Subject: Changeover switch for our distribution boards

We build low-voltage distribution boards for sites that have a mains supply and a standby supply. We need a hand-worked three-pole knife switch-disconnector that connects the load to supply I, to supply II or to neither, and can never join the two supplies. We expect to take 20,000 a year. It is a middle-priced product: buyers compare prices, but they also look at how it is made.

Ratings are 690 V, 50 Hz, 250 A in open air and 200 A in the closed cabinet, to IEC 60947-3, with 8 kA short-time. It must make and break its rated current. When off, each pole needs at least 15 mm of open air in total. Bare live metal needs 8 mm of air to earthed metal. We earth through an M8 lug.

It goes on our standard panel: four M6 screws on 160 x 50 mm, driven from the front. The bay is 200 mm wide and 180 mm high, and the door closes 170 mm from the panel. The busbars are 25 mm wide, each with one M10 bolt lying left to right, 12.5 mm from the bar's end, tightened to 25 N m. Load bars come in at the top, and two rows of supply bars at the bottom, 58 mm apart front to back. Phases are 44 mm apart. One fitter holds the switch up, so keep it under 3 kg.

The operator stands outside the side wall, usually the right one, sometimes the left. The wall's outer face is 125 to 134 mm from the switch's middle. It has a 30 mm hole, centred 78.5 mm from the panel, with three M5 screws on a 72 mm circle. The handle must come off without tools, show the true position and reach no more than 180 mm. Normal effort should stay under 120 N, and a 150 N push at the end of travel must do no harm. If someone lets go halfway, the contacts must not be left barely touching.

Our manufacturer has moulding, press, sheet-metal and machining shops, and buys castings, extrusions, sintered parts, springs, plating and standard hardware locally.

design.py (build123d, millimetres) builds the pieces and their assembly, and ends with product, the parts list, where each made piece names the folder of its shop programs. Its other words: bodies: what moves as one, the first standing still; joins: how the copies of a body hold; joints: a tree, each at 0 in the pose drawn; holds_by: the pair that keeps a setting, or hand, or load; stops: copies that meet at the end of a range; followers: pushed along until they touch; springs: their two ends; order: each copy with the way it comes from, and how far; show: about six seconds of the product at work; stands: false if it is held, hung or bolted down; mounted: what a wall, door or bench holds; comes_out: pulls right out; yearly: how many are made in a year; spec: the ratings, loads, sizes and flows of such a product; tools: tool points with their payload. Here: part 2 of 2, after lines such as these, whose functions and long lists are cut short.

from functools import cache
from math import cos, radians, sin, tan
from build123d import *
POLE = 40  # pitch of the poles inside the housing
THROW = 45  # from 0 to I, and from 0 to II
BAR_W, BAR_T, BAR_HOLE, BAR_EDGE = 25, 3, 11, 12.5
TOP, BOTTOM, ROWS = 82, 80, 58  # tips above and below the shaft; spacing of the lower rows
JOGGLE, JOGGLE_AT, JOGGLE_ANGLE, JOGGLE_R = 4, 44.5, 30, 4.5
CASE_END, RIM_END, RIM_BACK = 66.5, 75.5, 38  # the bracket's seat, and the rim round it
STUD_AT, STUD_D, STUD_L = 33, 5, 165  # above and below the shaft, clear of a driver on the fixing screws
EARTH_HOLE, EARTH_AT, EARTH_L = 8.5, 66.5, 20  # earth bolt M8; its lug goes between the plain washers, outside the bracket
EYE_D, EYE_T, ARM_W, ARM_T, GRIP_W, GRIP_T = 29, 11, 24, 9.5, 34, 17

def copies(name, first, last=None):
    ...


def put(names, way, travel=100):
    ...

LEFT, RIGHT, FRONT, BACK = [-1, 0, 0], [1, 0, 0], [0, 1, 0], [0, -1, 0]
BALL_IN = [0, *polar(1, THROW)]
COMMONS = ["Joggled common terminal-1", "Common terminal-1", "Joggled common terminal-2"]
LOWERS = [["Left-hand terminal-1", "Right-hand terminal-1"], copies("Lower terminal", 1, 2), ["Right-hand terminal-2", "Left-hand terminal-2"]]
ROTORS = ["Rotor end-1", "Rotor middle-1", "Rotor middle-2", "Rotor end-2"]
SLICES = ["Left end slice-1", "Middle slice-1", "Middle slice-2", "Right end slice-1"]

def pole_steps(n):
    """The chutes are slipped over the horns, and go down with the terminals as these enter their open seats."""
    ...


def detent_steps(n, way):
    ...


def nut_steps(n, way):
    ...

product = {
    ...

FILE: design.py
    "order": [
        # The stack grows upward from the right bracket, on its studs and tubes; it is built at 0, and a press holds the springs down until the nuts are on
        {"put": [SLICES[3]]}, put([ROTORS[3]], LEFT), *detent_steps(2, RIGHT), put(["Bracket-2"], RIGHT),
        put(copies("Tie stud", 1, 2), RIGHT, STUD_L), *nut_steps(3, RIGHT), put(copies("Stud tube", 1, 2), LEFT, STUD_L),
        *pole_steps(3), *pole_steps(2), *pole_steps(1), *detent_steps(1, LEFT),
        {"group": "earthed bracket", "steps": [{"put": ["Bracket-1"]}, *[put([name], LEFT) for name in (*copies("Earth washer", 1, 2), "Spring washer-1", "Earth bolt-1")],
                                               put(["Toothed washer-1"], RIGHT), put(["Earth nut-1"], RIGHT)]},
        put(["@earthed bracket"], LEFT), *nut_steps(1, LEFT),
        {"group": "drive", "steps": [{"put": ["Hub-1"]}, put(["Plunger body-1", "Plunger ball-1"], BALL_IN), put(["Thrust washer-1"], LEFT),
                                     put(["Wall flange-1"], LEFT), put(["Sleeve-1"], LEFT), put(["Backing disc-1"], LEFT)]},
        put(["@drive"], RIGHT), put(["Handle-1"], RIGHT),
    ],
    "show": [{"move": {"throw": -THROW}, "seconds": 1}, {"move": {"throw": -2 * THROW}, "seconds": 1}, {"move": {"throw": -THROW}, "seconds": 1},
             {"move": {"pull off": 2 * EYE_T}, "seconds": 1}, {"move": {"pull off": 0}, "seconds": 1}, {"move": {"throw": 0}, "seconds": 1}],
    "stands": False,
    "mounted": ["Bracket-1", "Bracket-2", "Wall flange-1", "Backing disc-1"],
    "spec": {
        "volts": 690, "amps": 250, "hz": 50, "ka": 8, "watts_lost": 30, "cooling": "AN", "ip": 0,
        "grams": 2700,
        "mates": [*[[name, "lug M10", [n * (POLE + JOGGLE) + BAR_T / 2, y, z], RIGHT] for n in (-1, 0, 1)
                    for name, y, z in ((COMMONS[n + 1], 0, BOTTOM + TOP - BAR_EDGE), (LOWERS[n + 1][0], ROWS / 2, BAR_EDGE), (LOWERS[n + 1][1], -ROWS / 2, BAR_EDGE))],
                  ["Earth bolt-1", "stud M8", [-CASE_END, -EARTH_AT, BOTTOM], RIGHT]],
        "swap": {"pull": RIGHT, "grip": "Handle-1", "release": "ball", "live": True, "tools": False},  # of the handle alone; the switch is changed dead, with tools
        "loads": [{"joint": "throw", "newtons": 180}],
    },
}
